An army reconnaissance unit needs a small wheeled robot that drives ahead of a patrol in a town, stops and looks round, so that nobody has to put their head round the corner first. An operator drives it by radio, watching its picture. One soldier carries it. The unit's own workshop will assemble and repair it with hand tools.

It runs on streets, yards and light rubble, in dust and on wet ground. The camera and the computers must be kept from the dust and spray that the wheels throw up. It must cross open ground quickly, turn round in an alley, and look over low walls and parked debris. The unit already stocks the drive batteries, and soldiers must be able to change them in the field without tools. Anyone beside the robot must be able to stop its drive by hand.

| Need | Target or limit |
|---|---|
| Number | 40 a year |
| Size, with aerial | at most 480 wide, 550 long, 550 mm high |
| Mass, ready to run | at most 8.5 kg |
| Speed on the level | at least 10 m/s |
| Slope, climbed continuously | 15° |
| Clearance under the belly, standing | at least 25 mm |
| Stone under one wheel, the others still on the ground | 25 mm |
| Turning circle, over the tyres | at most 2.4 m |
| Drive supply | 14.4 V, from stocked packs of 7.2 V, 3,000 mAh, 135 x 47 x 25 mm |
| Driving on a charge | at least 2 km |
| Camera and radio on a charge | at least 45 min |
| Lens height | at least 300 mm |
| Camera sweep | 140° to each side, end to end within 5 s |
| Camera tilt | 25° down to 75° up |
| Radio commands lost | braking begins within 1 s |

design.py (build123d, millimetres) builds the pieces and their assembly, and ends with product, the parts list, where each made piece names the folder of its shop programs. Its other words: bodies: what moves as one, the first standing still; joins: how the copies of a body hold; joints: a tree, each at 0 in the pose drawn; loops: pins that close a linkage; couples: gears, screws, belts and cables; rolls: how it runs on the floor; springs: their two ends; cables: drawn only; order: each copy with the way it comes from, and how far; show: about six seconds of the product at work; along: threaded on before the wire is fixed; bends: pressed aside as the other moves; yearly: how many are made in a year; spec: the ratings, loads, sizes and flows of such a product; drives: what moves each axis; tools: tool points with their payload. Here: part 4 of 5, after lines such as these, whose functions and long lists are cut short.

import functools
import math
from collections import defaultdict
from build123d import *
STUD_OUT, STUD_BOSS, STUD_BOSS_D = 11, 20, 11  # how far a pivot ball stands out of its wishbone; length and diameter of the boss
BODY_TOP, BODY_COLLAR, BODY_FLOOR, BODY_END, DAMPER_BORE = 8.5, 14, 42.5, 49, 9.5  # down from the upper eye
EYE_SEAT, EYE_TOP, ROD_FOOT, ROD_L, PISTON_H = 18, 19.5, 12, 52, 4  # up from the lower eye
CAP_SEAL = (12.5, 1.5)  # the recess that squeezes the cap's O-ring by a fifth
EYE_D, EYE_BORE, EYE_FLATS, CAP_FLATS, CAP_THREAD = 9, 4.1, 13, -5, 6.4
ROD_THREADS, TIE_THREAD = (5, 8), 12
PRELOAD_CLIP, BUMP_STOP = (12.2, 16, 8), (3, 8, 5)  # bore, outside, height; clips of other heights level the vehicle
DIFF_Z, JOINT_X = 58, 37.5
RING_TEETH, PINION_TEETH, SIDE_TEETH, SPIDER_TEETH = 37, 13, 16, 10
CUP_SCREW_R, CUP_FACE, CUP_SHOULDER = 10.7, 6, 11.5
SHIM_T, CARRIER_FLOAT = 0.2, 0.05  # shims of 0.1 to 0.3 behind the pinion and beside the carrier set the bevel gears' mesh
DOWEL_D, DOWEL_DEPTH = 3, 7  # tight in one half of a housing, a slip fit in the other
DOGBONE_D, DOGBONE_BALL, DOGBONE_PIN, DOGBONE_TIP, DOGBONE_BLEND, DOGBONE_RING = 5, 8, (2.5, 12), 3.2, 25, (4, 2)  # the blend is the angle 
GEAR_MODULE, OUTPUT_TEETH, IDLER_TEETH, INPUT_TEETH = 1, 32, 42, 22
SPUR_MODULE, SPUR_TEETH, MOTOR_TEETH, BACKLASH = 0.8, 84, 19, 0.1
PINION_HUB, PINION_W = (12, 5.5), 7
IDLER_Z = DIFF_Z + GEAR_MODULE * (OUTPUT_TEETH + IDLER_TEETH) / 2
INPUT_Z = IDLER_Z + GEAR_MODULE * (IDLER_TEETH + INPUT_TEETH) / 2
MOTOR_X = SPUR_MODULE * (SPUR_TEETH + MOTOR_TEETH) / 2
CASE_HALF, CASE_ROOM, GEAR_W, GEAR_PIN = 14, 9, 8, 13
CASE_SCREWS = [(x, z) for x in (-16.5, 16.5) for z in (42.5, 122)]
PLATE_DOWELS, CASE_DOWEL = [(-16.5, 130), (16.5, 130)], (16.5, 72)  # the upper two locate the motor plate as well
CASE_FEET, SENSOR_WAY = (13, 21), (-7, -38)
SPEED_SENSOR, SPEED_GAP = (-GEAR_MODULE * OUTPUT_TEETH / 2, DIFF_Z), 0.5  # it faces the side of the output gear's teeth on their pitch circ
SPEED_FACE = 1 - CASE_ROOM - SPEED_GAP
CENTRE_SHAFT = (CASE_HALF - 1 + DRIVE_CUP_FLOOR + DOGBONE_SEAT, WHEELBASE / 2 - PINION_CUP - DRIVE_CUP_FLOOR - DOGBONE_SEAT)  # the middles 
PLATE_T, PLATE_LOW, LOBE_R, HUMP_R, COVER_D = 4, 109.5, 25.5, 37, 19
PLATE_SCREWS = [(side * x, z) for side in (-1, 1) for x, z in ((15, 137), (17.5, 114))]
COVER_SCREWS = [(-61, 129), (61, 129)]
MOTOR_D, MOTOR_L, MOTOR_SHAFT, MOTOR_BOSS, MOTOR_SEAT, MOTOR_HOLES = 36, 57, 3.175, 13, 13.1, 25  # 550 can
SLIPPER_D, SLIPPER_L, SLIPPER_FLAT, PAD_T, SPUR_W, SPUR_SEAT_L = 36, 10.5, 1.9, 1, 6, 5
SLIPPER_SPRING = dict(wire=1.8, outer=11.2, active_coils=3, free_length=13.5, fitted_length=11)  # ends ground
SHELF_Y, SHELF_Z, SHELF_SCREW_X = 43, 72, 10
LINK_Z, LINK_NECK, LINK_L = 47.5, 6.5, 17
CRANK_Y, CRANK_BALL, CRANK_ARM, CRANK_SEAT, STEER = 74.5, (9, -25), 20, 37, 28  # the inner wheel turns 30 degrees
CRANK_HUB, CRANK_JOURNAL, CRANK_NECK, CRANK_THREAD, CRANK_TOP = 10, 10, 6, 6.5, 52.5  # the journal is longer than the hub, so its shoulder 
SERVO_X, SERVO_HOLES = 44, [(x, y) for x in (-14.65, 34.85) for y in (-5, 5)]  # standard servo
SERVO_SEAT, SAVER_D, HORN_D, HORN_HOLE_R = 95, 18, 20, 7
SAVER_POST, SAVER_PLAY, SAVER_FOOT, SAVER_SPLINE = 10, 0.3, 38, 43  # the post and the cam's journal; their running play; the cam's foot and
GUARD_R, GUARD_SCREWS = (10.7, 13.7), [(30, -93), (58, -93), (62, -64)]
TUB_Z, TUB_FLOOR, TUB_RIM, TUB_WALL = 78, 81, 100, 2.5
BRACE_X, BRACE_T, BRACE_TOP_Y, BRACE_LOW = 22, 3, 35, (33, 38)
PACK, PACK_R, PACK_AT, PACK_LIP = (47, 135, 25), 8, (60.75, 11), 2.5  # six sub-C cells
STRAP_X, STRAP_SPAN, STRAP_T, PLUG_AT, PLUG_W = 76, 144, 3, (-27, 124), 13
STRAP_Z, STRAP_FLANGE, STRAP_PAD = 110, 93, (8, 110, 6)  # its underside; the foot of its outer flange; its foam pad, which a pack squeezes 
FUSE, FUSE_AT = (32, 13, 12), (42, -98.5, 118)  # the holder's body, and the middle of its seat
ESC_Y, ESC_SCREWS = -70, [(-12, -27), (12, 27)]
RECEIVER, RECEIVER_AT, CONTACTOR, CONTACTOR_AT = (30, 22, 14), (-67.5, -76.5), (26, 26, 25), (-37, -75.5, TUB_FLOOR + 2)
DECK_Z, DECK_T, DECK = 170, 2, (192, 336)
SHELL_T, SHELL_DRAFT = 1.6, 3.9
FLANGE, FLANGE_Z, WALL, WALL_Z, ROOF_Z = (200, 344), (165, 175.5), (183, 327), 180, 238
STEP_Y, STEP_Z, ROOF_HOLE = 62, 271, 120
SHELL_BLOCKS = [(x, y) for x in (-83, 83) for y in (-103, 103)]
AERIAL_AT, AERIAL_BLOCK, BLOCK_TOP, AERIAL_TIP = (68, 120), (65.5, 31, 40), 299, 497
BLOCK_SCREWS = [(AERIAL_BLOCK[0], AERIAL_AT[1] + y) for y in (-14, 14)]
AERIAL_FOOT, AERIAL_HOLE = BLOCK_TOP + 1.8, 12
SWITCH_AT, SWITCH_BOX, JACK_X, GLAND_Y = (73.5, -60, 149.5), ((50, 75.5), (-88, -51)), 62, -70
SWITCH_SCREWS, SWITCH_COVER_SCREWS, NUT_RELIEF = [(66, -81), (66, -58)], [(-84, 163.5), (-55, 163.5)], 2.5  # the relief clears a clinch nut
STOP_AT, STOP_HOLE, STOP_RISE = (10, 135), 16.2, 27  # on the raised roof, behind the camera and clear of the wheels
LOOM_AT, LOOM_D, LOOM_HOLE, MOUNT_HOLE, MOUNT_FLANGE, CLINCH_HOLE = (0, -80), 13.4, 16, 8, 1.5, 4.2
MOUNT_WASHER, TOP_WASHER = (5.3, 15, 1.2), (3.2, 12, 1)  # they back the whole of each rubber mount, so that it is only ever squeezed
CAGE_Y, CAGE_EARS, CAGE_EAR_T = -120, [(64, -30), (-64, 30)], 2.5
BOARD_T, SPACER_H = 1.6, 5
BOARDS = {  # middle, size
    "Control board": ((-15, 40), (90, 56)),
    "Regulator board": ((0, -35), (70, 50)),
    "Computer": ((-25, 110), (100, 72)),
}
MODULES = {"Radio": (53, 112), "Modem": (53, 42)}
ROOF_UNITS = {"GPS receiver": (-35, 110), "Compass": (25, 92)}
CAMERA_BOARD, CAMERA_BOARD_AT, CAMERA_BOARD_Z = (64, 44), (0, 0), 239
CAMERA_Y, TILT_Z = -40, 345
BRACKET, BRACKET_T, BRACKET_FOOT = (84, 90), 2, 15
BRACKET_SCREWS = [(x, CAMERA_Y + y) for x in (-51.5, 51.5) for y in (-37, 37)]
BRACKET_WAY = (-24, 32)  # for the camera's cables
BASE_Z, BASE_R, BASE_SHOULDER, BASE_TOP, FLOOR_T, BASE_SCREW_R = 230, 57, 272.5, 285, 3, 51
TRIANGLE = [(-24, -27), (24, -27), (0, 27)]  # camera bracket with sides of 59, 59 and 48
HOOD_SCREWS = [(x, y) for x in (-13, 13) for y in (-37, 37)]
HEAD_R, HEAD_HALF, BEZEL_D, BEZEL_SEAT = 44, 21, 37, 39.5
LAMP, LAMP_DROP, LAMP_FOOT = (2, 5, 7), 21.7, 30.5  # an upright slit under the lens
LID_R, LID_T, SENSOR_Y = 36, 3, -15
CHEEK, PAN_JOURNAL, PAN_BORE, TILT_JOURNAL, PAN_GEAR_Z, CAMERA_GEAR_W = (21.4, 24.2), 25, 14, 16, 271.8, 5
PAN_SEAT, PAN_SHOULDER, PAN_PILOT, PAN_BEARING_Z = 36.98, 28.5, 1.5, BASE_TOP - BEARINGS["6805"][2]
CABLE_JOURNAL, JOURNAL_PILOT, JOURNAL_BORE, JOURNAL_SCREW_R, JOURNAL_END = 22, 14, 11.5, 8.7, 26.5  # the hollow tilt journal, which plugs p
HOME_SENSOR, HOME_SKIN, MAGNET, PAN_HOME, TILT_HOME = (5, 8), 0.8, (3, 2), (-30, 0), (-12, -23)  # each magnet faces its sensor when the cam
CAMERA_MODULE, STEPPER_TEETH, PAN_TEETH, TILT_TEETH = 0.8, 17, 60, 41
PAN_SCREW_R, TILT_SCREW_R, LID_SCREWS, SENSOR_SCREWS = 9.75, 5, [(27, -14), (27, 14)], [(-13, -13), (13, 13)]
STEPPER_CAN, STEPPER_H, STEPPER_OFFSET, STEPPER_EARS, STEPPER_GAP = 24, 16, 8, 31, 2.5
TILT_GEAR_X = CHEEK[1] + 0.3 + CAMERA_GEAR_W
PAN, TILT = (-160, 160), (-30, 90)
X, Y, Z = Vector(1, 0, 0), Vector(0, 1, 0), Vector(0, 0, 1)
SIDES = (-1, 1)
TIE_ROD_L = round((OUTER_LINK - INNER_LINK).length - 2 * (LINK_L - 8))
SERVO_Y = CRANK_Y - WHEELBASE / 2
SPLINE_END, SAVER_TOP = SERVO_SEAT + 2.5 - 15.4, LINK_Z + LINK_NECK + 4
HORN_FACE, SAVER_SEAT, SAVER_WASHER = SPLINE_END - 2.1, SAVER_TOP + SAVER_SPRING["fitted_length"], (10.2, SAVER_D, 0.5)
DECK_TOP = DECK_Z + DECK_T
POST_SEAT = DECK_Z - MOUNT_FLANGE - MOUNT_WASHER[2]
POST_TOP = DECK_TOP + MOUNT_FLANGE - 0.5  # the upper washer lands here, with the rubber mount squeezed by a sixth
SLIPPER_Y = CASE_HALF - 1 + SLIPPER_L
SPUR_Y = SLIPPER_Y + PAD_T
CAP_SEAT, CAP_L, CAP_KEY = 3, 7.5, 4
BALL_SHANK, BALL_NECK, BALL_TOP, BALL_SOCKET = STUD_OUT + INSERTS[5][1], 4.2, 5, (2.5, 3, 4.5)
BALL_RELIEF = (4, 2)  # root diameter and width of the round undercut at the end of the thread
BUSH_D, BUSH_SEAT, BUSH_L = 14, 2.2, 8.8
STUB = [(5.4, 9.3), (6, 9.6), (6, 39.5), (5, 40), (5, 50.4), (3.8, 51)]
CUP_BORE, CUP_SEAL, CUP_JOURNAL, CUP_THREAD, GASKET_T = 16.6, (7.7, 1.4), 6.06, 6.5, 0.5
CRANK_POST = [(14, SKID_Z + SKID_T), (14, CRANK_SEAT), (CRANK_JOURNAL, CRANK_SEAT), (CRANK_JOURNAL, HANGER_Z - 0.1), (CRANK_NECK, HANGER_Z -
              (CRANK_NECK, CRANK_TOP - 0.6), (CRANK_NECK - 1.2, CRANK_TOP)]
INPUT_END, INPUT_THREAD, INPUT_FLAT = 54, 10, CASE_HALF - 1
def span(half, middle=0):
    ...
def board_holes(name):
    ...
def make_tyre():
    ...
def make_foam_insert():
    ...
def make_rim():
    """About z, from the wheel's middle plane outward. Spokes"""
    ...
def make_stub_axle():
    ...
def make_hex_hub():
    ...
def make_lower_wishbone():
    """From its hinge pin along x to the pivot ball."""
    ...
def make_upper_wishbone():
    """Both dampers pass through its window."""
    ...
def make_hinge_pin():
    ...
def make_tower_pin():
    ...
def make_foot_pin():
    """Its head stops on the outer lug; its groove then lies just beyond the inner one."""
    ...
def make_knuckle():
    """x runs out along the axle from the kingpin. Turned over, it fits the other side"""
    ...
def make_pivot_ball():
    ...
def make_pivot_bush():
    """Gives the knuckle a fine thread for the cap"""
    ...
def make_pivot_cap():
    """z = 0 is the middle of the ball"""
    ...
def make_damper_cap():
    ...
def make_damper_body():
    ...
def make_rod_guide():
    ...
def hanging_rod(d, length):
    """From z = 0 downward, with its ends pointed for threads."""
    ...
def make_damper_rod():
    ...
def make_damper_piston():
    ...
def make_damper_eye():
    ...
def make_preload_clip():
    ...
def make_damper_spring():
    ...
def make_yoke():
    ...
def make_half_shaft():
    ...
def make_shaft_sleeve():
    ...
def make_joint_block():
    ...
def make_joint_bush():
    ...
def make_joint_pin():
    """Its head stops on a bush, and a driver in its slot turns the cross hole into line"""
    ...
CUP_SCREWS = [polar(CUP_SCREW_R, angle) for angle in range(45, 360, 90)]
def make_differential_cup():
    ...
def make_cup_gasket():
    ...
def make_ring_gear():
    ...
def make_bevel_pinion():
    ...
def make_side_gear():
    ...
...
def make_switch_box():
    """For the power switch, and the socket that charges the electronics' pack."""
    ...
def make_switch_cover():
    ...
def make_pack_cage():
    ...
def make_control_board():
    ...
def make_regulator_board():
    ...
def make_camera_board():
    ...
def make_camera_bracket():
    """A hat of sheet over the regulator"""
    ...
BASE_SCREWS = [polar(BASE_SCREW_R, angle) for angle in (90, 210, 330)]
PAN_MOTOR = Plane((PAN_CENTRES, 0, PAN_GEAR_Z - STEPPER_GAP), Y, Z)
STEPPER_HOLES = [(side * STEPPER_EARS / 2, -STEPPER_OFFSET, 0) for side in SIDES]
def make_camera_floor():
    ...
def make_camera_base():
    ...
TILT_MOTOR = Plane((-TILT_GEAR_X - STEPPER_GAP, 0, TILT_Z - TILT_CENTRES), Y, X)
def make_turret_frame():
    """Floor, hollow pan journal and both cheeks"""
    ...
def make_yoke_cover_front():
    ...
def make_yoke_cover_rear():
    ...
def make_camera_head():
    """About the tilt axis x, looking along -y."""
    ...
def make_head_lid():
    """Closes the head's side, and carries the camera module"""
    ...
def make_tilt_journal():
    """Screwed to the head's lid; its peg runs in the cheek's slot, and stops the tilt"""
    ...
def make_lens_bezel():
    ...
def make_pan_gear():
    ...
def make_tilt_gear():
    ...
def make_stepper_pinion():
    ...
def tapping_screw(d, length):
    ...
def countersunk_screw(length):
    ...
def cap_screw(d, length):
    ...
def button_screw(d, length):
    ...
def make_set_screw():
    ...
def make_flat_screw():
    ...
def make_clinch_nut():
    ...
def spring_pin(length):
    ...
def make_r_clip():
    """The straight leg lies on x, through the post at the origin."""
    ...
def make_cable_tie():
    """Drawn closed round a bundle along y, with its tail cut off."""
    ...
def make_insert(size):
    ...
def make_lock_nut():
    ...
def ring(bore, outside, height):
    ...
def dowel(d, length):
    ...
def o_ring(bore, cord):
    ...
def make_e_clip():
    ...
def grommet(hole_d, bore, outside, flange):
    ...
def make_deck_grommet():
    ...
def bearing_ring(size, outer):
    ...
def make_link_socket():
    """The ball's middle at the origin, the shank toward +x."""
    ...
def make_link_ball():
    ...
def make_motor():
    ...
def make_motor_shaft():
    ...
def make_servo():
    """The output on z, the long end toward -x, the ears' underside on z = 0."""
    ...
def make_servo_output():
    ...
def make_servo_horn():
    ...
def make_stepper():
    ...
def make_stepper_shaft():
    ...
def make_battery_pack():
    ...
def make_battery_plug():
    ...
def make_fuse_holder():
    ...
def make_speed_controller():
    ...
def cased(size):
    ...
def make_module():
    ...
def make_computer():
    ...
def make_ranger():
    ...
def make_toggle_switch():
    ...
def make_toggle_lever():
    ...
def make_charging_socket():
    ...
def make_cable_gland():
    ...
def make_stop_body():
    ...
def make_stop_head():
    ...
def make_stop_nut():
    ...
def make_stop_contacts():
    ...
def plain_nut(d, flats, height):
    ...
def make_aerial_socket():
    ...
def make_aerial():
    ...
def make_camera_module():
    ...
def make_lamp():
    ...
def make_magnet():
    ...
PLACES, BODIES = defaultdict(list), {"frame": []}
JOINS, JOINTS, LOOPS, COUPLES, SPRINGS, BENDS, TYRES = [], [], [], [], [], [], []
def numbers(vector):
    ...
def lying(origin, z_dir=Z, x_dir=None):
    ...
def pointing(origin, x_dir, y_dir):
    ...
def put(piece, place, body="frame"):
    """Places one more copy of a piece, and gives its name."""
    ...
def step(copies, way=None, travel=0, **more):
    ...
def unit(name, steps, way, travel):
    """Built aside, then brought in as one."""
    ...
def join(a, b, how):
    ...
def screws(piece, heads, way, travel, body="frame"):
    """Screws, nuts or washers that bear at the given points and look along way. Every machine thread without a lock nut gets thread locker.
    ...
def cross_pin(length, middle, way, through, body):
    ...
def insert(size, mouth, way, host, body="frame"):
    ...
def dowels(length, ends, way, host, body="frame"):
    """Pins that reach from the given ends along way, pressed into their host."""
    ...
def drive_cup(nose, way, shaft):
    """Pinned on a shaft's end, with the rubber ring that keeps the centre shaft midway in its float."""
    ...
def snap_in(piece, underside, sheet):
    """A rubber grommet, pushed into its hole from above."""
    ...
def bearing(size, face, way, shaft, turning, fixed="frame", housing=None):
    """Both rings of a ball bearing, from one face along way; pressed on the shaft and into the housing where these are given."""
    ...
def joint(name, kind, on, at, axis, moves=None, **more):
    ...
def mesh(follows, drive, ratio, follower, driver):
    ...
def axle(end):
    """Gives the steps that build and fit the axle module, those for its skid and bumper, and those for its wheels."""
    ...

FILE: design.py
def gearbox():
    joint("drive", "hinge", "frame", (0, 0, DIFF_Z), Y, "drive line")
    joint("idler", "hinge", "frame", (0, 0, IDLER_Z), Y)
    joint("input", "hinge", "frame", (0, 0, INPUT_Z), Y)
    front, rear = put("Gear case front", Location()), put("Gear case rear", Location())
    half_pitch = Z.rotate(Axis.Y, 180 / IDLER_TEETH)
    steps = [step(rear), dowels(24, [(x, CASE_HALF + PLATE_T, z) for x, z in PLATE_DOWELS], -Y, rear), dowels(12, [(CASE_DOWEL[0], 6, CASE_DOWEL[1])], -Y, rear)]
    gears = {}
    for body, z, gear, shaft, place, size, clock in (
            ("drive line", DIFF_Z, "Output gear", "Output shaft", 0, "MR126", X),
            ("idler", IDLER_Z, "Idler gear", "Idler shaft", -13, "MR115", half_pitch),
            ("input", INPUT_Z, "Input gear", "Input shaft", 0, "MR115", Z)):
        bar, gears[body] = put(shaft, lying((0, place, z), Y, clock), body), put(gear, lying((0, -CASE_ROOM, z), Y, clock), body)
        building = [step(bar), step(gears[body], -Y, 38)]
        if body == "idler":
            join(bar, gears[body], "press")
        else:
            building.append(cross_pin(12, (0, GEAR_PIN - CASE_ROOM, z), clock, bar, body))
        building += [step(bearing(size, (0, side * CASE_ROOM, z), Y * side, bar, body), Y * side, 47) for side in SIDES]
        steps += unit(f"{body} gear", building, -Y, 66)
    mesh("idler", "drive", -OUTPUT_TEETH / IDLER_TEETH, gears["idler"], gears["drive line"])
    mesh("input", "idler", -IDLER_TEETH / INPUT_TEETH, gears["input"], gears["idler"])
    steps += [step(front, -Y, 28), screws("Screw 2.9x22", [(x, -CASE_HALF, z) for x, z in CASE_SCREWS], -Y, 24)]

    face = CASE_HALF + PLATE_T
    steps += [step(put("Motor plate", lying((0, CASE_HALF, INPUT_Z), Y, -X)), Y, 42), screws("Screw 2.9x13", [(x, face, z) for x, z in PLATE_SCREWS], Y, 15)]
    on_input = lambda piece, y, way=Y: put(piece, lying((0, y, INPUT_Z), way, Z), "input")
    outer = SPUR_Y + SPUR_W + PAD_T
    stack = [on_input("Slipper plate", SLIPPER_Y, -Y), on_input("Slipper pad", SLIPPER_Y), on_input("Spur gear", SPUR_Y), on_input("Slipper pad", outer - PAD_T),
             on_input("Slipper plate", outer), on_input("Slipper spring", outer + 2.5)]
    top = outer + 2.5 + SLIPPER_SPRING["fitted_length"]
    stack += [on_input("Washer M5", top), on_input("Lock nut M5", top + 1)]
    hub = bearing("MR115", (0, SPUR_Y + SPUR_W - SPUR_SEAT_L, INPUT_Z), Y, None, "input", "input", stack[2])
    for pad in (stack[1], stack[3]):
        join(pad, stack[2], "glue")
    steps += [step(stack[0], Y, 43), *unit("spur", [step(stack[2]), step(hub, Y, 7), step(stack[1], -Y, 3), step(stack[3], Y, 3)], Y, 33), *[step(copy, Y, 25) for copy in stack[4:]]]
    for side, rotor in zip(SIDES, ("left rotor", "right rotor")):
        x = side * MOTOR_X
        joint(rotor, "hinge", "frame", (x, CASE_HALF, INPUT_Z), Y)
        motor = [put("Motor", lying((x, CASE_HALF, INPUT_Z), Y, Z)), put("Motor shaft", lying((x, CASE_HALF, INPUT_Z), Y, X * side), rotor)]
        hub_y = SPUR_Y - 0.3 - PINION_HUB[1]
        pinion = put("Motor pinion", lying((x, hub_y, INPUT_Z), Y, X * side), rotor)
        mesh(rotor, "input", -SPUR_TEETH / MOTOR_TEETH, pinion, stack[2])
        steps += [step(motor, -Y, 19), screws("Cap screw M3x8", [(x, face, z) for z in span(MOTOR_HOLES / 2, INPUT_Z)], Y, 10), step(pinion, Y, 15),
                  screws("Set screw M3x4", [(x + side * (MOTOR_SHAFT / 2 + 3.7), hub_y + PINION_HUB[1] / 2, INPUT_Z)], X * side, 6, rotor)]
    steps += [step(put("Gear cover", lying((0, face, INPUT_Z), Y, -X)), Y, 38), screws("Cap screw M3x8", [(x, face + 4, z) for x, z in COVER_SCREWS], Y, 25)]
    sensor = put("Speed sensor", lying((SPEED_SENSOR[0], SPEED_FACE, SPEED_SENSOR[1]), -Y))
    join(sensor, front, "glue")
    steps = [*unit("gearbox", steps, Z, 66), screws("Screw 2.9x9.5", [(x, y, TUB_Z) for x in span(CASE_FEET[0]) for y in span(CASE_FEET[1])], -Z, 11), step(sensor, -Y, 7)]
    for end in SIDES:
        shaft = put("Centre shaft", lying((0, 0, DIFF_Z), Y * end), "drive line")
        pins = [put("Pin 2.5x12", lying((-DOGBONE_PIN[1] / 2, end * y, DIFF_Z), X), "drive line") for y in CENTRE_SHAFT]
        for pin in pins:
            join(pin, shaft, "press")
        steps += [*drive_cup((0, end * (CASE_HALF - 1), DIFF_Z), Y * end, "Output shaft-1"), *unit(shaft.lower(), [step(shaft), step(pins, X, 12)], Y * end, 60)]
    return steps


def steering_servo():
    body, upside_down = "servo saver", lying((SERVO_X, SERVO_Y, SERVO_SEAT + 2.5), -Z, -X)
    joint("steer", "hinge", "frame", (SERVO_X, SERVO_Y, SPLINE_END + 4), Z, body, range=[-STEER, STEER])
    servo = [put("Servo", upside_down), put("Servo output", upside_down, body)]
    place = Pos(SERVO_X, SERVO_Y, 0)
    on_post = lambda piece, z=0: step(put(piece, place * Pos(0, 0, z), body), -Z, 36)
    return [step(servo, Z, 22), screws("Screw 2.9x9.5", [(SERVO_X + x, SERVO_Y + y, SERVO_SEAT + 2.5) for x, y in SERVO_HOLES], Z, 11),
            on_post("Servo horn"), on_post("Saver hub"), on_post("Saver washer", SAVER_SEAT), on_post("Saver spring", SAVER_TOP), on_post("Saver arm"), on_post("Saver cam"),
            screws("Cap screw M3x45", [(SERVO_X, SERVO_Y, SAVER_FOOT + 3)], -Z, 50, body),
            step(put("Saver guard", place), -Z, 42), screws("Screw 2.9x13", [(*at, TUB_Z - 3) for at in GUARD_SCREWS], -Z, 15)]

def drive_electrics(tub):
    receiver, contactor = put("Receiver", Pos(*RECEIVER_AT, TUB_FLOOR)), put("Contactor", Pos(*CONTACTOR_AT))
    join(receiver, tub, "glue")  # foam tape
    join(contactor, tub, "snap")
    steps = [step(put("Speed controller", Pos(0, ESC_Y, TUB_FLOOR)), Z, 22), screws("Screw 2.9x9.5", [(x, ESC_Y + y, TUB_FLOOR + 2.5) for x, y in ESC_SCREWS], Z, 11),
             step(receiver, Z, 22), step(contactor, Z, 29)]
    for side, piece in zip(SIDES, ("Battery strap left", "Battery strap")):
        x = side * STRAP_X
        strap, plug = put(piece, Pos(x, 0, 0)), put("Battery plug", Pos(x, *PLUG_AT))
        pad, holder = put("Strap pad", Pos(x - side * 3.5, PACK_AT[1], STRAP_Z - STRAP_PAD[2])), put("Fuse holder", Pos(side * FUSE_AT[0], *FUSE_AT[1:]))
        join(plug, strap, "glue")  # only the socket is bonded in the eye; the pack's plug, drawn as one with it, pulls out rearward
        join(pad, strap, "glue")
        join(holder, tub, "snap")
        steps += [step(holder, Z, 16), *unit(piece.lower(), [step(strap), step(pad, -Z, 12), step(plug, Y, 20)], Z, 36),
                  step(put("R-clip", pointing((x, STRAP_POST, STRAP_TOP + 1), Y, X * side)), -Y, 24), step(put("R-clip", pointing((x, STRAP_LEG, TUB_Z - 1), -Y, X * side)), Y, 24)]
    return steps


def camera():
    place, axis = Pos(0, CAMERA_Y, 0), Vector(0, CAMERA_Y, 0)
    pivot = axis + Z * TILT_Z
    joint("pan", "hinge", "frame", axis + Z * (BASE_TOP - 4), Z, "turret", range=list(PAN))
    joint("tilt", "hinge", "turret", pivot, -X, "head", range=list(TILT))

    def stepper(name, plane, on, away, gear, ratio):
        rotor, origin, way = f"{name} motor", axis + plane.origin, plane.z_dir
        joint(rotor, "hinge", on, origin, way if name == "pan" else -way)
        motor = [put("Stepper", place * Location(plane), on), put("Stepper shaft", lying(origin, way, away), rotor)]
        pinion = put("Stepper pinion", lying(origin + way * STEPPER_GAP, way, away), rotor)
        join(pinion, motor[1], "press")
        mesh(rotor, name, -ratio, pinion, gear)
        return [*unit(rotor, [step(motor), step(pinion, way, 7)], -way, 12),
                screws("Screw 2.2x6.5", [axis + plane.from_local_coords(ear) - way * 0.8 for ear in STEPPER_HOLES], -way, 8, on)]

    shell, lid = put("Camera head", Pos(pivot), "head"), put("Head lid", Pos(pivot), "head")
    lamp, bezel = put("Lamp", lying(pivot + Vector(0, -LAMP_FOOT, -LAMP_DROP), -Y), "head"), put("Lens bezel", lying(pivot - Y * BEZEL_SEAT, -Y), "head")
    module = put("Camera module", lying(pivot + Y * SENSOR_Y, -Y), "head")
    journal, tilt_gear = put("Tilt journal", lying(pivot, X), "head"), put("Tilt gear", lying(pivot - X * TILT_GEAR_X, X, -Z), "head")
    base, frame = put("Camera base", place), put("Turret frame", place, "turret")

    def glued(piece, at, way, comes, host, body):
        copy = put(piece, lying(at, way), body)
        join(copy, host, "glue")
        return step(copy, comes, 9)

    for copy in (lamp, bezel):
        join(copy, shell, "glue")
    head = [step(shell), step(lamp, Y, 8), step(bezel, -Y, 8),
            *unit("head lid", [step(lid), glued("Magnet", pivot + Vector(HEAD_HALF, *TILT_HOME), -X, X, lid, "head"), step(module, -Y, 4),
                               screws("Screw 2.2x6.5", [pivot + Vector(x, SENSOR_Y - BOARD_T, z) for x, z in SENSOR_SCREWS], -Y, 8, "head")], X, 40),
            screws("Countersunk screw 3x12", [pivot + Vector(HEAD_HALF, y, z) for y, z in LID_SCREWS], X, 14, "head")]
    turret = [step(frame), glued("Magnet", axis + Vector(*PAN_HOME, BASE_TOP + 0.4), Z, -Z, frame, "turret"),
              glued("Home sensor", pivot + Vector(CHEEK[0] + HOME_SKIN, *TILT_HOME), X, X, frame, "turret"), *unit("head", head, Z, 82),
              step(journal, X, 9), screws("Screw 2.2x13", [pivot + Vector(JOURNAL_END, 0, z) for z in span(JOURNAL_SCREW_R)], X, 15, "head"), step(tilt_gear, -X, 6),
              screws("Screw 2.2x13", [pivot + Vector(-TILT_GEAR_X, 0, z) for z in span(TILT_SCREW_R)], -X, 15, "head"),
              *stepper("tilt", TILT_MOTOR, "turret", -Z, tilt_gear, TILT_TEETH / STEPPER_TEETH),
              step(put("Yoke cover front", place, "turret"), -Y, 48), step(put("Yoke cover rear", place, "turret"), Y, 48),
              screws("Countersunk screw 3x12", [axis + Vector(x, y, BASE_TOP + 0.4) for x, y in HOOD_SCREWS], -Z, 14, "turret")]
    pan_gear = put("Pan gear", place * Pos(0, 0, PAN_GEAR_Z), "turret")
    floor = [step(put("Camera floor", place)), step(put("Camera board", place * Pos(*CAMERA_BOARD_AT, CAMERA_BOARD_Z)), Z, 5),
             screws("Screw 2.9x9.5", [axis + Vector(x, y, CAMERA_BOARD_Z + BOARD_T) for x, y in board_holes("Camera board")], Z, 11)]
    hat = put("Camera bracket", place)
    bracket = [step(hat), snap_in("Loom grommet", axis + Vector(*BRACKET_WAY, BASE_Z - BRACKET_T), hat)]
    return [step(base), glued("Home sensor", axis + Vector(*PAN_HOME, BASE_TOP - HOME_SKIN), -Z, -Z, base, "frame"),
            step(bearing("6805", axis + Z * PAN_BEARING_Z, Z, frame, "turret", "frame", base), Z, 9), *unit("turret", turret, Z, 12), step(pan_gear, -Z, 48),
            screws("Screw 2.2x13", [axis + Vector(x, 0, PAN_GEAR_Z) for x in span(PAN_SCREW_R)], -Z, 15, "turret"),
            *stepper("pan", PAN_MOTOR, "frame", X, pan_gear, PAN_TEETH / STEPPER_TEETH), *unit("camera floor", floor, -Z, 14),
            screws("Countersunk screw 3x12", [axis + Vector(x, y, BASE_Z) for x, y in BASE_SCREWS], -Z, 14), *unit("camera bracket", bracket, -Z, 5),
            screws("Screw 2.9x9.5", [axis + Vector(x, y, BASE_Z - BRACKET_T) for x, y in TRIANGLE], -Z, 11)]


def payload():
    on_deck = lambda places, height: [(x, y, DECK_TOP + height) for x, y in places]
    deck, nuts = put("Deck", Pos(0, 0, DECK_Z)), [put("Clinch nut M3", lying((*at, DECK_Z), -Z)) for at in DECK_NUTS]
    for nut in nuts:
        join(nut, deck, "press")
    rim = put("Deck gasket", Pos(0, 0, DECK_TOP))
    join(rim, deck, "glue")
    steps = [step(deck), step(nuts, -Z, 3), step(rim, Z, 5), *[snap_in("Deck mount", (*at, DECK_Z), deck) for at in POSTS], snap_in("Deck grommet", (*LOOM_AT, DECK_Z), deck)]
    panel, pivot = Vector(SWITCH_AT), Vector(SWITCH_AT) + X * 6.9
    jack, gland = Vector(JACK_X, SWITCH_BOX[1][0], panel.Z), Vector(SWITCH_BOX[0][0] - 2, GLAND_Y, panel.Z)
    joint("power switch", "hinge", "frame", pivot, Y, range=[-12, 12], holds_by=["Toggle lever-1", "Toggle switch-1"])
    switch = [step(put("Switch box", Location())), step([put("Toggle switch", lying(panel, X, Z)), put("Toggle lever", lying(pivot, X), "power switch")], -X, 36),
              step(put("Switch nut", lying(panel + X * 2, X)), X, 19), screws("Charging socket", [jack], -Y, 15),
              step(put("Panel nut", lying(jack + Y * 2, Y)), path=[[0, 12, 0], [-22, 0, 0]]),
              *unit("switch cover", [step(put("Switch cover", Location())), screws("Cable gland", [gland], -X, 8), screws("Panel nut", [gland + X * 2], X, 6)], -X, 6),
              screws("Screw 2.2x6.5", [(gland.X, *at) for at in SWITCH_COVER_SCREWS], -X, 8)]
    steps += [*unit("switch", switch, -Z, 5), screws("Screw 2.9x9.5", on_deck(SWITCH_SCREWS, 0), Z, 11)]
    for name, (middle, _) in BOARDS.items():
        steps += [step([put("Spacer", Pos(*at, DECK_TOP)) for at in board_holes(name)], Z, 7), step(put(name, Pos(*middle, DECK_TOP + SPACER_H)), Z, 5),
                  screws("Button screw M3x10", on_deck(board_holes(name), SPACER_H + BOARD_T), Z, 12)]
    steps += [step([put(name, Pos(*at, DECK_TOP)) for name, at in MODULES.items()], Z, 5), screws("Button screw M3x6", on_deck(MODULE_SCREWS, 2), Z, 8),
              step(put("Electronics pack", Pos(0, CAGE_Y, DECK_TOP) * Rot(0, 0, 90)), Z, 5), step(put("Pack cage", Pos(0, CAGE_Y, DECK_TOP)), Z, 28),
              screws("Button screw M3x6", on_deck(CAGE_SCREWS, CAGE_EAR_T), Z, 8),
              *unit("camera", camera(), Z, 30), screws("Button screw M3x6", on_deck(BRACKET_SCREWS, BRACKET_T), Z, 8)]
    steps = [screws("Mount washer", [(*at, POST_SEAT) for at in POSTS], Z, 8), *unit("deck", steps, Z, 40), screws("Large washer", [(*at, POST_TOP) for at in POSTS], Z, 3),
             screws("Button screw M3x6", [(*at, POST_TOP + TOP_WASHER[2]) for at in POSTS], Z, 8),
             step(put("Cable tie", pointing((*LOOM_AT, DECK_TOP + 4.35), X, Z)), in_place="tied")]  # on the loom, against the grommet: its relief

    shell, place = put("Shell", Location()), Pos(0, CAMERA_Y, 0)
    collar, dome, seat, gasket = put("Collar", place), put("Dome", place), put("Collar ring", place), put("Roof gasket", place * Pos(0, 0, ROOF_Z))
    cap = put("Aerial block", Location())
    blocks = [put("Shell block", Pos(x, y, 0) * Rot(0, 0, 0 if x > 0 else 180)) for x, y in SHELL_BLOCKS]
    roof = [put(name, lying((*at, STEP_Z - SHELL_T), -Z)) for name, at in ROOF_UNITS.items()]
    for a, b in ((dome, collar), (seat, collar), (gasket, seat), *[(copy, shell) for copy in (cap, *blocks, *roof)]):
        join(a, b, "glue")  # the gasket is self-adhesive, the aerial block is bedded in sealant, and the roof units hang on foam tape
    mast = [step(cap), step(put("Aerial socket", Pos(*AERIAL_AT, BLOCK_TOP - 2.5)), -Z, 38), step(put("Aerial nut", Pos(*AERIAL_AT, BLOCK_TOP)), Z, 10)]
    lumps = [part for lump, at in zip(blocks, SHELL_BLOCKS) for part in unit(lump.lower(), [step(lump), insert(4, (*at, DECK_TOP), -Z, lump)], -Z, 42)]
    button = Pos(*STOP_AT, STEP_Z)
    joint("stop button", "slide", "frame", (*STOP_AT, STEP_Z + STOP_RISE), -Z, range=[0, 4], holds_by=["Stop head-1", "Stop body-1"])
    cover = [step(shell), *lumps, step(roof, -Z, 110), step([put("Stop body", button), put("Stop head", button, "stop button")], Z, 12),
             step(put("Stop nut", button * Pos(0, 0, 2 - SHELL_T)), -Z, 10), step(put("Stop contacts", button), -Z, 10),
             *unit("dome", [step(collar), step(dome, -Z, 160), step(seat, -Z, 15), step(gasket, -Z, 4)], Z, 6), screws("Screw 2.9x9.5", [(*at, ROOF_Z - SHELL_T) for at in RING_SCREWS], -Z, 11),
             *unit("aerial block", mast, Z, 5), screws("Screw 2.9x9.5", [(*at, STEP_Z - SHELL_T) for at in BLOCK_SCREWS], -Z, 11), step(put("Aerial", Pos(*AERIAL_AT, 0)), Z, 8)]
    return [*steps, *unit("shell", cover, Z, 230), screws("Button screw M4x10", [(*at, DECK_Z) for at in SHELL_BLOCKS], -Z, 12)]


def vehicle():
    tub = put("Chassis tub", Location())
    packs = [put("Battery pack", Pos(side * PACK_AT[0], PACK_AT[1], TUB_FLOOR)) for side in SIDES]
    steps = [step(tub), *gearbox(), *steering_servo()]
    axles = [axle(end) for end in SIDES]
    steps += [*axles[0][0], *axles[1][0]]
    brace_screws = lambda side, holes: screws("Screw 2.9x9.5", [(side * (BRACE_X + BRACE_T), y, z) for y, z in holes], X * side, 11)
    for side in SIDES:
        steps += [step(put("Chassis brace", lying((side * BRACE_X, 0, 0), X * side, Y * side)), -Z, 48), brace_screws(side, [at for at in BRACE_HOLES if at[1] == SHELF_Z])]
    steps += [*axles[0][1], *axles[1][1], *[brace_screws(side, [at for at in BRACE_HOLES if at[1] != SHELF_Z]) for side in SIDES]]
    steps += [step(pack, path=[[0, 0, PACK_LIP + 0.3], [side * 55, 0, 0]]) for side, pack in zip(SIDES, packs)]
    return [*steps, *drive_electrics(tub), *payload(), *axles[0][2], *axles[1][2]]


ORDER = vehicle()
AT_REST = {entry["name"]: 0 for entry in JOINTS if entry["name"].endswith(("lower arm", "steer"))}
HALF_TURN = round(180 * RING_TEETH / PINION_TEETH)  # of the wheels, at the gearbox's output


def copies(name, shape):
    return [place * shape for place in PLACES[name]]


if __name__ == "__main__":
    assembly = Compound(children=[
        *copies("Tyre", make_tyre()),  # Tyre
        *copies("Foam insert", make_foam_insert()),  # Foam insert
        *copies("Rim", make_rim()),  # Rim
        *copies("Stub axle", make_stub_axle()),  # Stub axle
        *copies("Hex hub", make_hex_hub()),  # Hex hub
        *copies("Lower wishbone", make_lower_wishbone()),  # Lower wishbone
        *copies("Upper wishbone", make_upper_wishbone()),  # Upper wishbone
        *copies("Hinge pin", make_hinge_pin()),  # Hinge pin
        *copies("Tower pin", make_tower_pin()),  # Tower pin
        *copies("Foot pin", make_foot_pin()),  # Foot pin
        *copies("Knuckle", make_knuckle()),  # Knuckle
        *copies("Pivot ball", make_pivot_ball()),  # Pivot ball
        *copies("Pivot bush", make_pivot_bush()),  # Pivot bush
        *copies("Pivot cap", make_pivot_cap()),  # Pivot cap
        *copies("Damper cap", make_damper_cap()),  # Damper cap
        *copies("Damper body", make_damper_body()),  # Damper body
        *copies("Rod guide", make_rod_guide()),  # Rod guide
        *copies("Damper rod", make_damper_rod()),  # Damper rod
        *copies("Damper piston", make_damper_piston()),  # Damper piston
        *copies("Damper eye", make_damper_eye()),  # Damper eye
        *copies("Damper spring", make_damper_spring()),  # Damper spring
        *copies("Preload clip", make_preload_clip()),  # Preload clip
        *copies("Yoke", make_yoke()),  # Yoke
        *copies("Half shaft", make_half_shaft()),  # Half shaft
        *copies("Shaft sleeve", make_shaft_sleeve()),  # Shaft sleeve
        *copies("Joint block", make_joint_block()),  # Joint block
        *copies("Joint bush", make_joint_bush()),  # Joint bush
        *copies("Joint pin", make_joint_pin()),  # Joint pin
        *copies("Differential cup", make_differential_cup()),  # Differential cup
        *copies("Cup gasket", make_cup_gasket()),  # Cup gasket
        *copies("Bulkhead right", make_bulkhead_right()),  # Bulkhead right
        *copies("Bulkhead left", make_bulkhead_left()),  # Bulkhead left
        *copies("Damper tower", make_damper_tower()),  # Damper tower
        *copies("Body post", make_body_post()),  # Body post
        *copies("Skid plate", make_skid_plate()),  # Skid plate
        *copies("Bumper mount", make_bumper_mount()),  # Bumper mount
        *copies("Bumper", make_bumper()),  # Bumper
        *copies("Ranger bracket", make_ranger_bracket()),  # Ranger bracket
        *copies("Crank post", make_crank_post()),  # Crank post
        *copies("Bellcrank", make_bellcrank()),  # Bellcrank
        *copies("Toe link anchor", make_toe_link_anchor()),  # Toe link anchor
        *copies("Tie rod", make_tie_rod()),  # Tie rod
        *copies("Saver hub", make_saver_hub()),  # Saver hub
        *copies("Saver cam", make_saver_cam()),  # Saver cam
        *copies("Saver arm", make_saver_arm()),  # Saver arm
        *copies("Saver spring", make_saver_spring()),  # Saver spring
        *copies("Saver guard", make_saver_guard()),  # Saver guard
        *copies("Gear case front", make_gear_case_front()),  # Gear case front
        *copies("Gear case rear", make_gear_case_rear()),  # Gear case rear
        *copies("Output gear", make_output_gear()),  # Output gear
        *copies("Idler gear", make_idler_gear()),  # Idler gear
        *copies("Input gear", make_input_gear()),  # Input gear
        *copies("Output shaft", make_output_shaft()),  # Output shaft
        *copies("Input shaft", make_input_shaft()),  # Input shaft
        *copies("Slipper plate", make_slipper_plate()),  # Slipper plate
        *copies("Slipper pad", make_slipper_pad()),  # Slipper pad
        *copies("Slipper spring", make_slipper_spring()),  # Slipper spring
        *copies("Spur gear", make_spur_gear()),  # Spur gear
        *copies("Motor pinion", make_motor_pinion()),  # Motor pinion
        *copies("Motor plate", make_motor_plate()),  # Motor plate
        *copies("Gear cover", make_gear_cover()),  # Gear cover
        *copies("Centre shaft", make_centre_shaft()),  # Centre shaft
        *copies("Drive cup", make_drive_cup()),  # Drive cup
        *copies("Chassis tub", make_chassis_tub()),  # Chassis tub
        *copies("Chassis brace", make_chassis_brace()),  # Chassis brace
        *copies("Battery strap", make_battery_strap()),  # Battery strap
        *copies("Battery strap left", make_battery_strap_left()),  # Battery strap left
        *copies("Strap pad", make_strap_pad()),  # Strap pad
        *copies("Deck", make_deck()),  # Deck
        *copies("Deck gasket", make_deck_gasket()),  # Deck gasket
        *copies("Shell", make_shell()),  # Shell
        *copies("Shell block", make_shell_block()),  # Shell block
        *copies("Collar", make_collar()),  # Collar
        *copies("Collar ring", make_collar_ring()),  # Collar ring
        *copies("Roof gasket", make_roof_gasket()),  # Roof gasket
        *copies("Dome", make_dome()),  # Dome
        *copies("Aerial block", make_aerial_block()),  # Aerial block
        *copies("Switch box", make_switch_box()),  # Switch box
        *copies("Switch cover", make_switch_cover()),  # Switch cover
        *copies("Pack cage", make_pack_cage()),  # Pack cage
        *copies("Control board", make_control_board()),  # Control board
        *copies("Regulator board", make_regulator_board()),  # Regulator board
        *copies("Camera board", make_camera_board()),  # Camera board
        *copies("Camera bracket", make_camera_bracket()),  # Camera bracket
        *copies("Camera floor", make_camera_floor()),  # Camera floor
        *copies("Camera base", make_camera_base()),  # Camera base
        *copies("Turret frame", make_turret_frame()),  # Turret frame
        *copies("Yoke cover front", make_yoke_cover_front()),  # Yoke cover front
        *copies("Yoke cover rear", make_yoke_cover_rear()),  # Yoke cover rear
        *copies("Camera head", make_camera_head()),  # Camera head
        *copies("Head lid", make_head_lid()),  # Head lid
        *copies("Tilt journal", make_tilt_journal()),  # Tilt journal
        *copies("Lens bezel", make_lens_bezel()),  # Lens bezel
        *copies("Pan gear", make_pan_gear()),  # Pan gear
        *copies("Tilt gear", make_tilt_gear()),  # Tilt gear
        *copies("Stepper pinion", make_stepper_pinion()),  # Stepper pinion
        *copies("Ring gear", make_ring_gear()),  # Ring gear
        *copies("Bevel pinion", make_bevel_pinion()),  # Bevel pinion
        *copies("Side gear", make_side_gear()),  # Side gear
        *copies("Spider gear", make_spider_gear()),  # Spider gear
        *copies("Bearing MR115 inner", bearing_ring("MR115", outer=False)),  # Bearing MR115 inner
        *copies("Bearing MR115 outer", bearing_ring("MR115", outer=True)),  # Bearing MR115 outer
        *copies("Bearing MR126 inner", bearing_ring("MR126", outer=False)),  # Bearing MR126 inner
        *copies("Bearing MR126 outer", bearing_ring("MR126", outer=True)),  # Bearing MR126 outer
        *copies("Bearing 696 inner", bearing_ring("696", outer=False)),  # Bearing 696 inner
        *copies("Bearing 696 outer", bearing_ring("696", outer=True)),  # Bearing 696 outer
        *copies("Bearing 6800 inner", bearing_ring("6800", outer=False)),  # Bearing 6800 inner
        *copies("Bearing 6800 outer", bearing_ring("6800", outer=True)),  # Bearing 6800 outer
        *copies("Bearing 6805 inner", bearing_ring("6805", outer=False)),  # Bearing 6805 inner
        *copies("Bearing 6805 outer", bearing_ring("6805", outer=True)),  # Bearing 6805 outer
        *copies("Damper seal", o_ring(3, 1.5)),  # Damper seal
        *copies("Bump stop", ring(*BUMP_STOP)),  # Bump stop
        *copies("Cap seal", o_ring(11, 1)),  # Cap seal
        *copies("Output seal", o_ring(6, 1)),  # Output seal
        *copies("Cup ring", o_ring(*DOGBONE_RING)),  # Cup ring
        *copies("Ball link socket", make_link_socket()),  # Ball link socket
        *copies("Ball link ball", make_link_ball()),  # Ball link ball
        *copies("Drag rod", hanging_rod(4, 25)),  # Drag rod
        *copies("Motor", make_motor()),  # Motor
        *copies("Motor shaft", make_motor_shaft()),  # Motor shaft
        *copies("Servo", make_servo()),  # Servo
        *copies("Servo output", make_servo_output()),  # Servo output
        *copies("Servo horn", make_servo_horn()),  # Servo horn
        *copies("Stepper", make_stepper()),  # Stepper
        *copies("Stepper shaft", make_stepper_shaft()),  # Stepper shaft
        *copies("Battery pack", make_battery_pack()),  # Battery pack
        *copies("Electronics pack", make_battery_pack()),  # Electronics pack
        *copies("Battery plug", make_battery_plug()),  # Battery plug
        *copies("Fuse holder", make_fuse_holder()),  # Fuse holder
        *copies("Speed controller", make_speed_controller()),  # Speed controller
        *copies("Contactor", cased(CONTACTOR)),  # Contactor
        *copies("Receiver", cased(RECEIVER)),  # Receiver
        *copies("Speed sensor", dowel(6, 14)),  # Speed sensor
        *copies("Ultrasonic ranger", make_ranger()),  # Ultrasonic ranger
        *copies("Ranger nut", plain_nut(16, 19, 4)),  # Ranger nut
        *copies("Computer", make_computer()),  # Computer
        *copies("Radio", make_module()),  # Radio
        *copies("Modem", make_module()),  # Modem
        *copies("GPS receiver", cased((45, 45, 13))),  # GPS receiver
        *copies("Compass", cased((26, 26, 9))),  # Compass
        *copies("Camera module", make_camera_module()),  # Camera module
        *copies("Lamp", make_lamp()),  # Lamp
        *copies("Home sensor", dowel(*HOME_SENSOR)),  # Home sensor
        *copies("Magnet", make_magnet()),  # Magnet
        *copies("Toggle switch", make_toggle_switch()),  # Toggle switch
        *copies("Toggle lever", make_toggle_lever()),  # Toggle lever
        *copies("Switch nut", plain_nut(6, 8, 2)),  # Switch nut
        *copies("Charging socket", make_charging_socket()),  # Charging socket
        *copies("Cable gland", make_cable_gland()),  # Cable gland
        *copies("Panel nut", plain_nut(8, 10, 2)),  # Panel nut
        *copies("Stop body", make_stop_body()),  # Stop body
        *copies("Stop head", make_stop_head()),  # Stop head
        *copies("Stop nut", make_stop_nut()),  # Stop nut
        *copies("Stop contacts", make_stop_contacts()),  # Stop contacts
        *copies("Aerial", make_aerial()),  # Aerial
        *copies("Aerial socket", make_aerial_socket()),  # Aerial socket
        *copies("Aerial nut", plain_nut(6.35, 8, 1.8)),  # Aerial nut
        *copies("Deck mount", grommet(MOUNT_HOLE, 5, 12, MOUNT_FLANGE)),  # Deck mount
        *copies("Loom grommet", grommet(LOOM_HOLE, 12, 21, 2)),  # Loom grommet
        *copies("Deck grommet", make_deck_grommet()),  # Deck grommet
        *copies("Cable tie", make_cable_tie()),  # Cable tie
        *copies("R-clip", make_r_clip()),  # R-clip
        *copies("Spacer", ring(3.2, 6, SPACER_H)),  # Spacer
        *copies("Large washer", ring(*TOP_WASHER)),  # Large washer
        *copies("Mount washer", ring(*MOUNT_WASHER)),  # Mount washer
        *copies("Saver washer", ring(*SAVER_WASHER)),  # Saver washer
        *copies("Washer M5", ring(5.3, 10, 1)),  # Washer M5
        *copies("Pinion shim", ring(6.1, 8, SHIM_T)),  # Pinion shim
        *copies("Carrier shim", ring(10.1, 12, SHIM_T)),  # Carrier shim
        *copies("Lock nut M5", make_lock_nut()),  # Lock nut M5
        *copies("Thin nut M4", plain_nut(4, 7, 2)),  # Thin nut M4
        *copies("Clinch nut M3", make_clinch_nut()),  # Clinch nut M3
        *copies("E-clip", make_e_clip()),  # E-clip
        *copies("Insert M4", make_insert(4)),  # Insert M4
        *copies("Insert M5", make_insert(5)),  # Insert M5
        *copies("Idler shaft", dowel(5, 26)),  # Idler shaft
        *copies("Pin 2x16", dowel(2, 16)),  # Pin 2x16
        *copies("Pin 2.5x12", dowel(*DOGBONE_PIN)),  # Pin 2.5x12
        *copies("Pin 2.5x24", dowel(2.5, 24)),  # Pin 2.5x24
        *copies("Pin 3x12", dowel(DOWEL_D, 12)),  # Pin 3x12
        *copies("Pin 3x24", dowel(DOWEL_D, 24)),  # Pin 3x24
        *copies("Spring pin 2x10", spring_pin(10)),  # Spring pin 2x10
        *copies("Spring pin 2x12", spring_pin(12)),  # Spring pin 2x12
        *copies("Spring pin 2x14", spring_pin(14)),  # Spring pin 2x14
        *copies("Spring pin 2x16", spring_pin(16)),  # Spring pin 2x16
        *copies("Set screw M3x4", make_set_screw()),  # Set screw M3x4
        *copies("Cap screw M2x8", cap_screw(2, 8)),  # Cap screw M2x8
        *copies("Cap screw M3x8", cap_screw(3, 8)),  # Cap screw M3x8
        *copies("Cap screw M3x45", cap_screw(3, 45)),  # Cap screw M3x45
        *copies("Countersunk screw M3x8", make_flat_screw()),  # Countersunk screw M3x8
        *copies("Button screw M3x6", button_screw(3, 6)),  # Button screw M3x6
        *copies("Button screw M3x10", button_screw(3, 10)),  # Button screw M3x10
        *copies("Button screw M3x25", button_screw(3, 25)),  # Button screw M3x25
        *copies("Button screw M4x10", button_screw(4, 10)),  # Button screw M4x10
        *copies("Screw 2.2x6.5", tapping_screw(2.2, 6.5)),  # Screw 2.2x6.5
        *copies("Screw 2.2x13", tapping_screw(2.2, 13)),  # Screw 2.2x13
        *copies("Screw 2.9x9.5", tapping_screw(2.9, 9.5)),  # Screw 2.9x9.5
        *copies("Screw 2.9x13", tapping_screw(2.9, 13)),  # Screw 2.9x13
        *copies("Screw 2.9x16", tapping_screw(2.9, 16)),  # Screw 2.9x16
        *copies("Screw 2.9x22", tapping_screw(2.9, 22)),  # Screw 2.9x22
        *copies("Countersunk screw 3x12", countersunk_screw(12)),  # Countersunk screw 3x12
    ])


def thread(male, d, pitch, start, end):
    return {"male": male, "d": d, "pitch": pitch, "from": numbers(start), "to": numbers(end)}


def outer_thread(d, pitch, start, end):
    return thread(True, d, pitch, (0, 0, start), (0, 0, end))


def inner_thread(d, pitch, start, end):
    return thread(False, d, pitch, (0, 0, start), (0, 0, end))


def made(name, material, finish, *threads, **more):
    return name, {"folder": name.lower().replace(" ", "_"), "material": material, "finish": finish, **({"threads": list(threads)} if threads else {}), **more}


def bought(name, sold_as, material=None, finish=None, grams=None, *threads, **more):
    entry = {"bought": sold_as, "material": material, "finish": finish, "grams": grams, "threads": list(threads), **more}
    return name, {key: value for key, value in entry.items() if value}


OLIVE, BLACK, NYLON = "#6f6c47 paint", "black plastic", "PA12"
STEEL, GEAR_STEEL, STAINLESS, BRASS = "alloy steel 42CrMo4", "case-hardening steel 16MnCr5", "stainless steel 303", "brass C360"
ALUMINIUM, SHEET, ACETAL, DARK_STEEL, ANODISED = "aluminium 6061-T6", "aluminium 5052-H32", "acetal (POM)", "blackened steel", "black anodised"
LINK, SERVO, STEPPER = "ball link M4 with 7 mm ball tapped M3, tilts 30 deg", "hobby servo standard 60 g, digital, 180 deg, 2 N m, 6 V", "small geared stepper, bipolar, 5 V, 1:16, can 24 mm, shaft 5 mm, 20 ohm, 0.013 N m"
MOTOR, TOGGLE = "brushed DC motor 550, fan-cooled, 14.4 V, 33000 rpm free, 28000 rpm at the rated 0.06 N m, 0.4 N m at stall", "toggle switch M6, on-off, SPST, 6 A 28 V"
STOP = "emergency stop button 16 mm, 30 mm head, twist release, 1 NC"

PIECES = dict([
    made("Tyre", "rubber NR", "#625d3c rubber"),
    made("Foam insert", "foam", "grey foam"),
    made("Rim", NYLON, OLIVE),
    made("Stub axle", STEEL, DARK_STEEL, outer_thread(5, 0.8, 41.5, STUB[-1][1])),
    made("Hex hub", ALUMINIUM, "aluminium"),
    made("Lower wishbone", NYLON, OLIVE),
    made("Upper wishbone", NYLON, OLIVE),
    made("Hinge pin", STAINLESS, "stainless steel"),
    made("Tower pin", STAINLESS, "stainless steel"),
    made("Foot pin", STAINLESS, "stainless steel"),
    made("Knuckle", NYLON, BLACK),
    made("Pivot ball", STEEL, DARK_STEEL, outer_thread(5, 0.8, -BALL_SHANK, -STUD_OUT - BALL_RELIEF[1])),
    made("Pivot bush", ALUMINIUM, "aluminium", inner_thread(12, 0.75, 0, BUSH_L)),
    made("Pivot cap", BRASS, "brass", outer_thread(12, 0.75, CAP_SEAT, CAP_SEAT + CAP_L)),
    made("Damper cap", ALUMINIUM, ANODISED, inner_thread(12, 0.75, CAP_SEAL[1] - BODY_COLLAR, CAP_THREAD - BODY_COLLAR)),
    made("Damper body", ALUMINIUM, ANODISED, outer_thread(12, 0.75, -BODY_TOP, CAP_SEAL[1] - BODY_COLLAR)),
    made("Rod guide", BRASS, "brass"),
    made("Damper rod", STAINLESS, "stainless steel", outer_thread(3, 0.5, 0, -ROD_THREADS[0]), outer_thread(3, 0.5, ROD_THREADS[1] - ROD_L, -ROD_L)),
    made("Damper piston", BRASS, "brass", inner_thread(3, 0.5, 0, PISTON_H)),
    made("Damper eye", ACETAL, BLACK, inner_thread(3, 0.5, EYE_TOP, EYE_TOP - ROD_THREADS[1])),
    made("Damper spring", "spring steel", DARK_STEEL),
    made("Preload clip", NYLON, BLACK),
    made("Yoke", ALUMINIUM, ANODISED),
    made("Half shaft", ALUMINIUM, ANODISED),
    made("Shaft sleeve", ALUMINIUM, "#3d412f anodised"),
    made("Joint block", BRASS, "brass"),
    made("Joint bush", BRASS, "brass"),
    made("Joint pin", STAINLESS, "stainless steel"),
    made("Differential cup", ALUMINIUM, "aluminium", *[thread(False, 2, 0.4, (*at, -CUP_FACE), (*at, CUP_THREAD - CUP_FACE)) for at in CUP_SCREWS]),
    made("Cup gasket", "card", "grey card"),
    made("Bulkhead right", NYLON, BLACK),
    made("Bulkhead left", NYLON, BLACK),
    made("Damper tower", NYLON, BLACK),
    made("Body post", ALUMINIUM, ANODISED, inner_thread(3, 0.5, POST_TOP, POST_TOP - 8.5)),
    made("Skid plate", NYLON, OLIVE),
    made("Bumper mount", NYLON, BLACK),
    made("Bumper", NYLON, OLIVE),
    made("Ranger bracket", NYLON, BLACK),
    made("Crank post", STAINLESS, "stainless steel", inner_thread(3, 0.5, CRANK_POST[0][1], CRANK_POST[0][1] + CRANK_THREAD)),
    made("Bellcrank", NYLON, BLACK),
    made("Toe link anchor", NYLON, BLACK),
    made("Tie rod", STAINLESS, "stainless steel", outer_thread(4, 0.7, 0, -TIE_THREAD), outer_thread(4, 0.7, TIE_THREAD - TIE_ROD_L, -TIE_ROD_L)),
    made("Saver hub", NYLON, BLACK),
    made("Saver cam", NYLON, BLACK),
    made("Saver arm", NYLON, BLACK),
    made("Saver spring", "spring steel", DARK_STEEL),

    made("Saver guard", NYLON, BLACK),
    made("Gear case front", NYLON, BLACK),
    made("Gear case rear", NYLON, BLACK),
    made("Output gear", GEAR_STEEL, "steel"),
    made("Idler gear", GEAR_STEEL, "steel"),
    made("Input gear", GEAR_STEEL, "steel"),
    made("Output shaft", STEEL, "steel"),
    made("Input shaft", STEEL, "steel", outer_thread(5, 0.8, INPUT_END - INPUT_THREAD, INPUT_END)),
    made("Slipper plate", ALUMINIUM, "aluminium"),
    made("Slipper pad", "cork", "cork"),
    made("Slipper spring", "spring steel", DARK_STEEL),
    made("Spur gear", "PA6", BLACK),
    made("Motor pinion", STEEL, "steel", thread(False, 3, 0.5, (PINION_HUB[0] / 2, 0, PINION_HUB[1] / 2), (1.6, 0, PINION_HUB[1] / 2))),
    made("Motor plate", ALUMINIUM, ANODISED),
    made("Gear cover", NYLON, "#2e3022 plastic"),
    made("Centre shaft", STEEL, DARK_STEEL),
    made("Drive cup", STEEL, DARK_STEEL),
    made("Chassis tub", NYLON, "#3a3a32 plastic"),
    made("Chassis brace", ALUMINIUM, ANODISED),
    made("Battery strap", NYLON, BLACK),
    made("Battery strap left", NYLON, BLACK),
    made("Strap pad", "foam", "black foam"),
    made("Deck", SHEET, "aluminium"),
    made("Deck gasket", "foam", "black foam"),
    made("Shell", "ABS", "#7d7a58 paint"),
    made("Shell block", NYLON, "white plastic"),
    made("Collar", "ABS", "#8a8663 paint"),
    made("Collar ring", NYLON, "dark grey plastic"),
    made("Roof gasket", "foam", "black foam"),
    made("Dome", "PETG", "clear"),
    made("Aerial block", NYLON, "#7d7a58 paint"),
    made("Switch box", NYLON, BLACK),
    made("Switch cover", NYLON, BLACK),
    made("Pack cage", NYLON, "white plastic"),
    made("Control board", "FR4", "green plastic"),
    made("Regulator board", "FR4", "green plastic"),
    made("Camera board", "FR4", "green plastic"),
    made("Camera bracket", SHEET, "aluminium"),
    made("Camera floor", NYLON, BLACK),
    made("Camera base", NYLON, "#8a8663 paint"),
    made("Turret frame", NYLON, "#5f5d3e plastic"),
    made("Yoke cover front", NYLON, OLIVE),
    made("Yoke cover rear", NYLON, OLIVE),
    made("Camera head", NYLON, OLIVE),
    made("Head lid", NYLON, BLACK),
    made("Tilt journal", NYLON, "white plastic"),
    made("Lens bezel", ALUMINIUM, ANODISED),
    made("Pan gear", ACETAL, "white plastic"),
    made("Tilt gear", ACETAL, "white plastic"),
    made("Stepper pinion", ACETAL, "white plastic"),
    bought("Ring gear", "bevel ring gear, module 1, 37 teeth, hardened, for a one-tenth differential", "steel", "steel", 38),
    bought("Bevel pinion", "bevel pinion with 6 mm shaft, module 1, 13 teeth, hardened", "steel", "steel", 11),
    bought("Side gear", "bevel side gear with 6 mm shaft, module 0.8, 16 teeth, hardened", "steel", "steel", 7),
    bought("Spider gear", "bevel spider gear, module 0.8, 10 teeth, hardened", "steel", "steel", 0.8),
    bought("Bearing MR115 inner", "ball bearing MR115-2RS 5x11x4", "bearing steel", "steel", 0.5),
    bought("Bearing MR115 outer", "ball bearing MR115-2RS 5x11x4", "bearing steel", "steel", 1),
    bought("Bearing MR126 inner", "ball bearing MR126-2RS 6x12x4", "bearing steel", "steel", 0.6),
    bought("Bearing MR126 outer", "ball bearing MR126-2RS 6x12x4", "bearing steel", "steel", 1.1),
    bought("Bearing 696 inner", "BEARING 696"),
    bought("Bearing 696 outer", "BEARING 696"),
    bought("Bearing 6800 inner", "BEARING 6800"),
    bought("Bearing 6800 outer", "BEARING 6800"),
    bought("Bearing 6805 inner", "BEARING 6805"),
    bought("Bearing 6805 outer", "BEARING 6805"),
    bought("Damper seal", "ORING 3x1.5", "rubber NBR"),
    bought("Bump stop", "rubber bump stop for a 3 mm damper rod, 8 across, 5 long", "rubber NBR", "black rubber", 0.25),
    bought("Cap seal", "ORING 11x1", "rubber NBR"),
    bought("Output seal", "ORING 6x1", "rubber NBR"),
    bought("Cup ring", "ORING 4x2", "rubber NBR"),
    bought("Ball link socket", LINK, "nylon", BLACK, 0.5, thread(False, 4, 0.7, (LINK_L, 0, 0), (LINK_L - 9.5, 0, 0))),
    bought("Ball link ball", LINK, "steel", "steel", 1.2, inner_thread(3, 0.5, -LINK_NECK, 3)),
    bought("Drag rod", "ROD M4x25"),
    bought("Motor", MOTOR, "steel", DARK_STEEL, 245, *[thread(False, 3, 0.5, (x, 0, 0), (x, 0, -5)) for x in span(MOTOR_HOLES / 2)]),
    bought("Motor shaft", MOTOR, "steel", "steel", 1.5),
    bought("Servo", SERVO, "pa6, glass-filled", BLACK, 58.8),
    bought("Servo output", SERVO, "brass", "brass", 1.2, inner_thread(3, 0.5, 15.4, 10.6)),
    bought("Servo horn", "round servo horn, 25 teeth, 20 across, four 3 mm holes on a 14 mm circle", "aluminium", "aluminium", 2.2),
    bought("Stepper", STEPPER, "zinc steel", "zinc steel", 27),
    bought("Stepper shaft", STEPPER, "steel", "steel", 2),
    bought("Battery pack", "NiMH stick pack 7.2 V 3000 mAh, six sub-C cells", "nickel cells in shrink sleeve", BLACK, 400),
    bought("Electronics pack", "NiMH stick pack 7.2 V 3000 mAh, six sub-C cells, 1.25 mm2 lead with JST VH plug", "nickel cells in shrink sleeve", BLACK, 400),
    bought("Battery plug", "keyed two-pole battery plug and socket, 90 A", "nylon", BLACK, 9),
    bought("Fuse holder", "in-line holder with a 60 A 32 V slow-blow cartridge fuse", "nylon, brass", BLACK, 12),
    bought("Speed controller", "reversing brushed speed controller 14.4 V 80 A, sealed to IP67, with outside heat sink, brake, settable current limit, 0 to 5 V outputs for volts and amperes, and 6 V 3 A servo supply", "aluminium, plastic", BLACK, 120),
    bought("Contactor", "sealed power relay 80 A 24 V DC, one make contact, coil 5 V 1.8 W", "pa66, copper", BLACK, 45),
    bought("Receiver", "radio-control receiver with override switch-over, 6 V, sealed to IP67", "plastic", BLACK, 18),
    bought("Speed sensor", "Hall gear-tooth sensor 6 mm, 5 V", "plastic", BLACK, 2),
    bought("Ultrasonic ranger", "sealed ultrasonic ranger M16 x 1, 40 kHz, 5 V", "plastic", BLACK, 8, outer_thread(16, 1, -20, -1)),
    bought("Ranger nut", "panel nut M16 x 1", "pa66", BLACK, 0.5, inner_thread(16, 1, 0, 4)),
    bought("Computer", "Pico-ITX single-board computer with heat sink, 5 V 6 W", "FR4, aluminium", "green plastic", 150),
    bought("Radio", "Wi-Fi radio module 2.4 GHz, USB, 5 V 2 W", "aluminium", "aluminium", 45),
    bought("Modem", "GPRS modem with internal aerial, USB, 5 V 2 W", "plastic", BLACK, 45),
    bought("GPS receiver", "GPS receiver with patch aerial, 5 V", "plastic", BLACK, 35),
    bought("Compass", "compass and inertial sensor module, 5 V", "plastic", "blue plastic", 10),
    bought("Camera module", "board camera 32 x 32 with M12 lens 4.57 mm f/2.0, 5 V", "FR4, glass", "#15151c plastic", 14),
    bought("Lamp", "rectangular LED 2 x 5 mm, green, 2.1 V 20 mA", "epoxy", "#2bff7a plastic", 0.15),
    bought("Home sensor", "Hall switch 5 mm, 5 V", "plastic", BLACK, 1),
    bought("Magnet", "MAGNET 3x2"),
    bought("Toggle switch", TOGGLE, "brass, thermoset", "nickel plated", 3.4, outer_thread(6, 0.75, 0.5, 9)),
    bought("Toggle lever", TOGGLE, "brass", "chrome", 0.9),
    bought("Switch nut", "panel nut M6 x 0.75", "brass", "nickel plated", 0.4, inner_thread(6, 0.75, 0, 2)),
    bought("Charging socket", "JACK 5.5x2.1", None, "nickel plated"),
    bought("Cable gland", "brass cable gland M8 x 1, cable 3.5 to 5 mm, IP68", "brass", "nickel plated", 7, outer_thread(8, 1, -6, 0)),
    bought("Panel nut", "panel nut M8 x 1", "brass", "nickel plated", 0.6, inner_thread(8, 1, 0, 2)),
    bought("Stop body", STOP, "pa6", BLACK, 5, outer_thread(16, 1, -9.5, -0.5)),
    bought("Stop head", STOP, "pa6", "red plastic", 6),
    bought("Stop nut", STOP, "pa6", "grey plastic", 1.5, inner_thread(16, 1, -5.9, -2)),
    bought("Stop contacts", STOP, "pa6", "grey plastic", 5),
    bought("Aerial", "whip aerial 2.4 GHz 5 dBi, SMA plug", "rubber-sheathed conductor", BLACK, 24, inner_thread(6.35, 0.706, AERIAL_FOOT, AERIAL_FOOT + 6.5)),
    bought("Aerial socket", "SMA bulkhead socket, 1/4-36", "brass", "brass", 3, outer_thread(6.35, 0.706, 0.5, 10)),
    bought("Aerial nut", "SMA panel nut 1/4-36", "brass", "brass", 0.4, inner_thread(6.35, 0.706, 0, 1.8)),
    bought("Deck mount", "rubber grommet for an 8 mm hole, 8 x 5, 2 mm panel", "rubber", "black rubber", 0.4, flexible=True),
    bought("Loom grommet", "rubber grommet for a 16 mm hole, 16 x 12, 2 mm panel", "rubber", "black rubber", 1.44, flexible=True),
    bought("Deck grommet", "split rubber grommet for a 22 mm hole, 22 x 14, 2 mm panel", "rubber", "black rubber", 2.4, flexible=True),
    bought("Cable tie", "cable tie 2.5 x 100, nylon, 80 N", "pa66", "black plastic", 0.3, flexible=True),
    bought("R-clip", "R-clip 1.6 mm, for 6 to 8 mm pin, DIN11024, zinc-plated", "spring steel", "zinc steel", 1.34, flexible=True),
    bought("Spacer", "round spacer M3 x 5, bore 3.2, outside 6, nylon", "nylon", "white plastic", 0.12),
    bought("Large washer", "penny washer 3.2 x 12 x 1", "steel", "zinc steel", 0.8),
    bought("Mount washer", "large washer ISO 7093 M5", "steel", "zinc steel", 1.45),
    bought("Saver washer", "PTFE thrust washer 10 x 18 x 0.5", "PTFE", "white plastic", 0.2),
    bought("Washer M5", "ISO7089 M5"),
    bought("Pinion shim", "shim washer 6 x 8 x 0.2", "steel", "steel", 0.03),
    bought("Carrier shim", "shim washer 10 x 12 x 0.2", "steel", "steel", 0.05),
    bought("Lock nut M5", "ISO7040 M5"),
    bought("Thin nut M4", "ISO4035 M4"),
    bought("Clinch nut M3", "CLINCH M3"),
    bought("E-clip", "DIN6799 3.2"),
    bought("Insert M4", "INSERT M4x8"),
    bought("Insert M5", "INSERT M5x12"),
    bought("Idler shaft", "hardened and ground dowel pin 5 h6 x 26, steel", "bearing steel", "steel", 4),
    bought("Pin 2x16", "hardened dowel pin 2 m6 x 16, steel, ISO 8734", "bearing steel", "steel", 0.39),
    bought("Pin 2.5x12", "hardened dowel pin 2.5 m6 x 12, steel, ISO 8734", "bearing steel", "steel", 0.46),
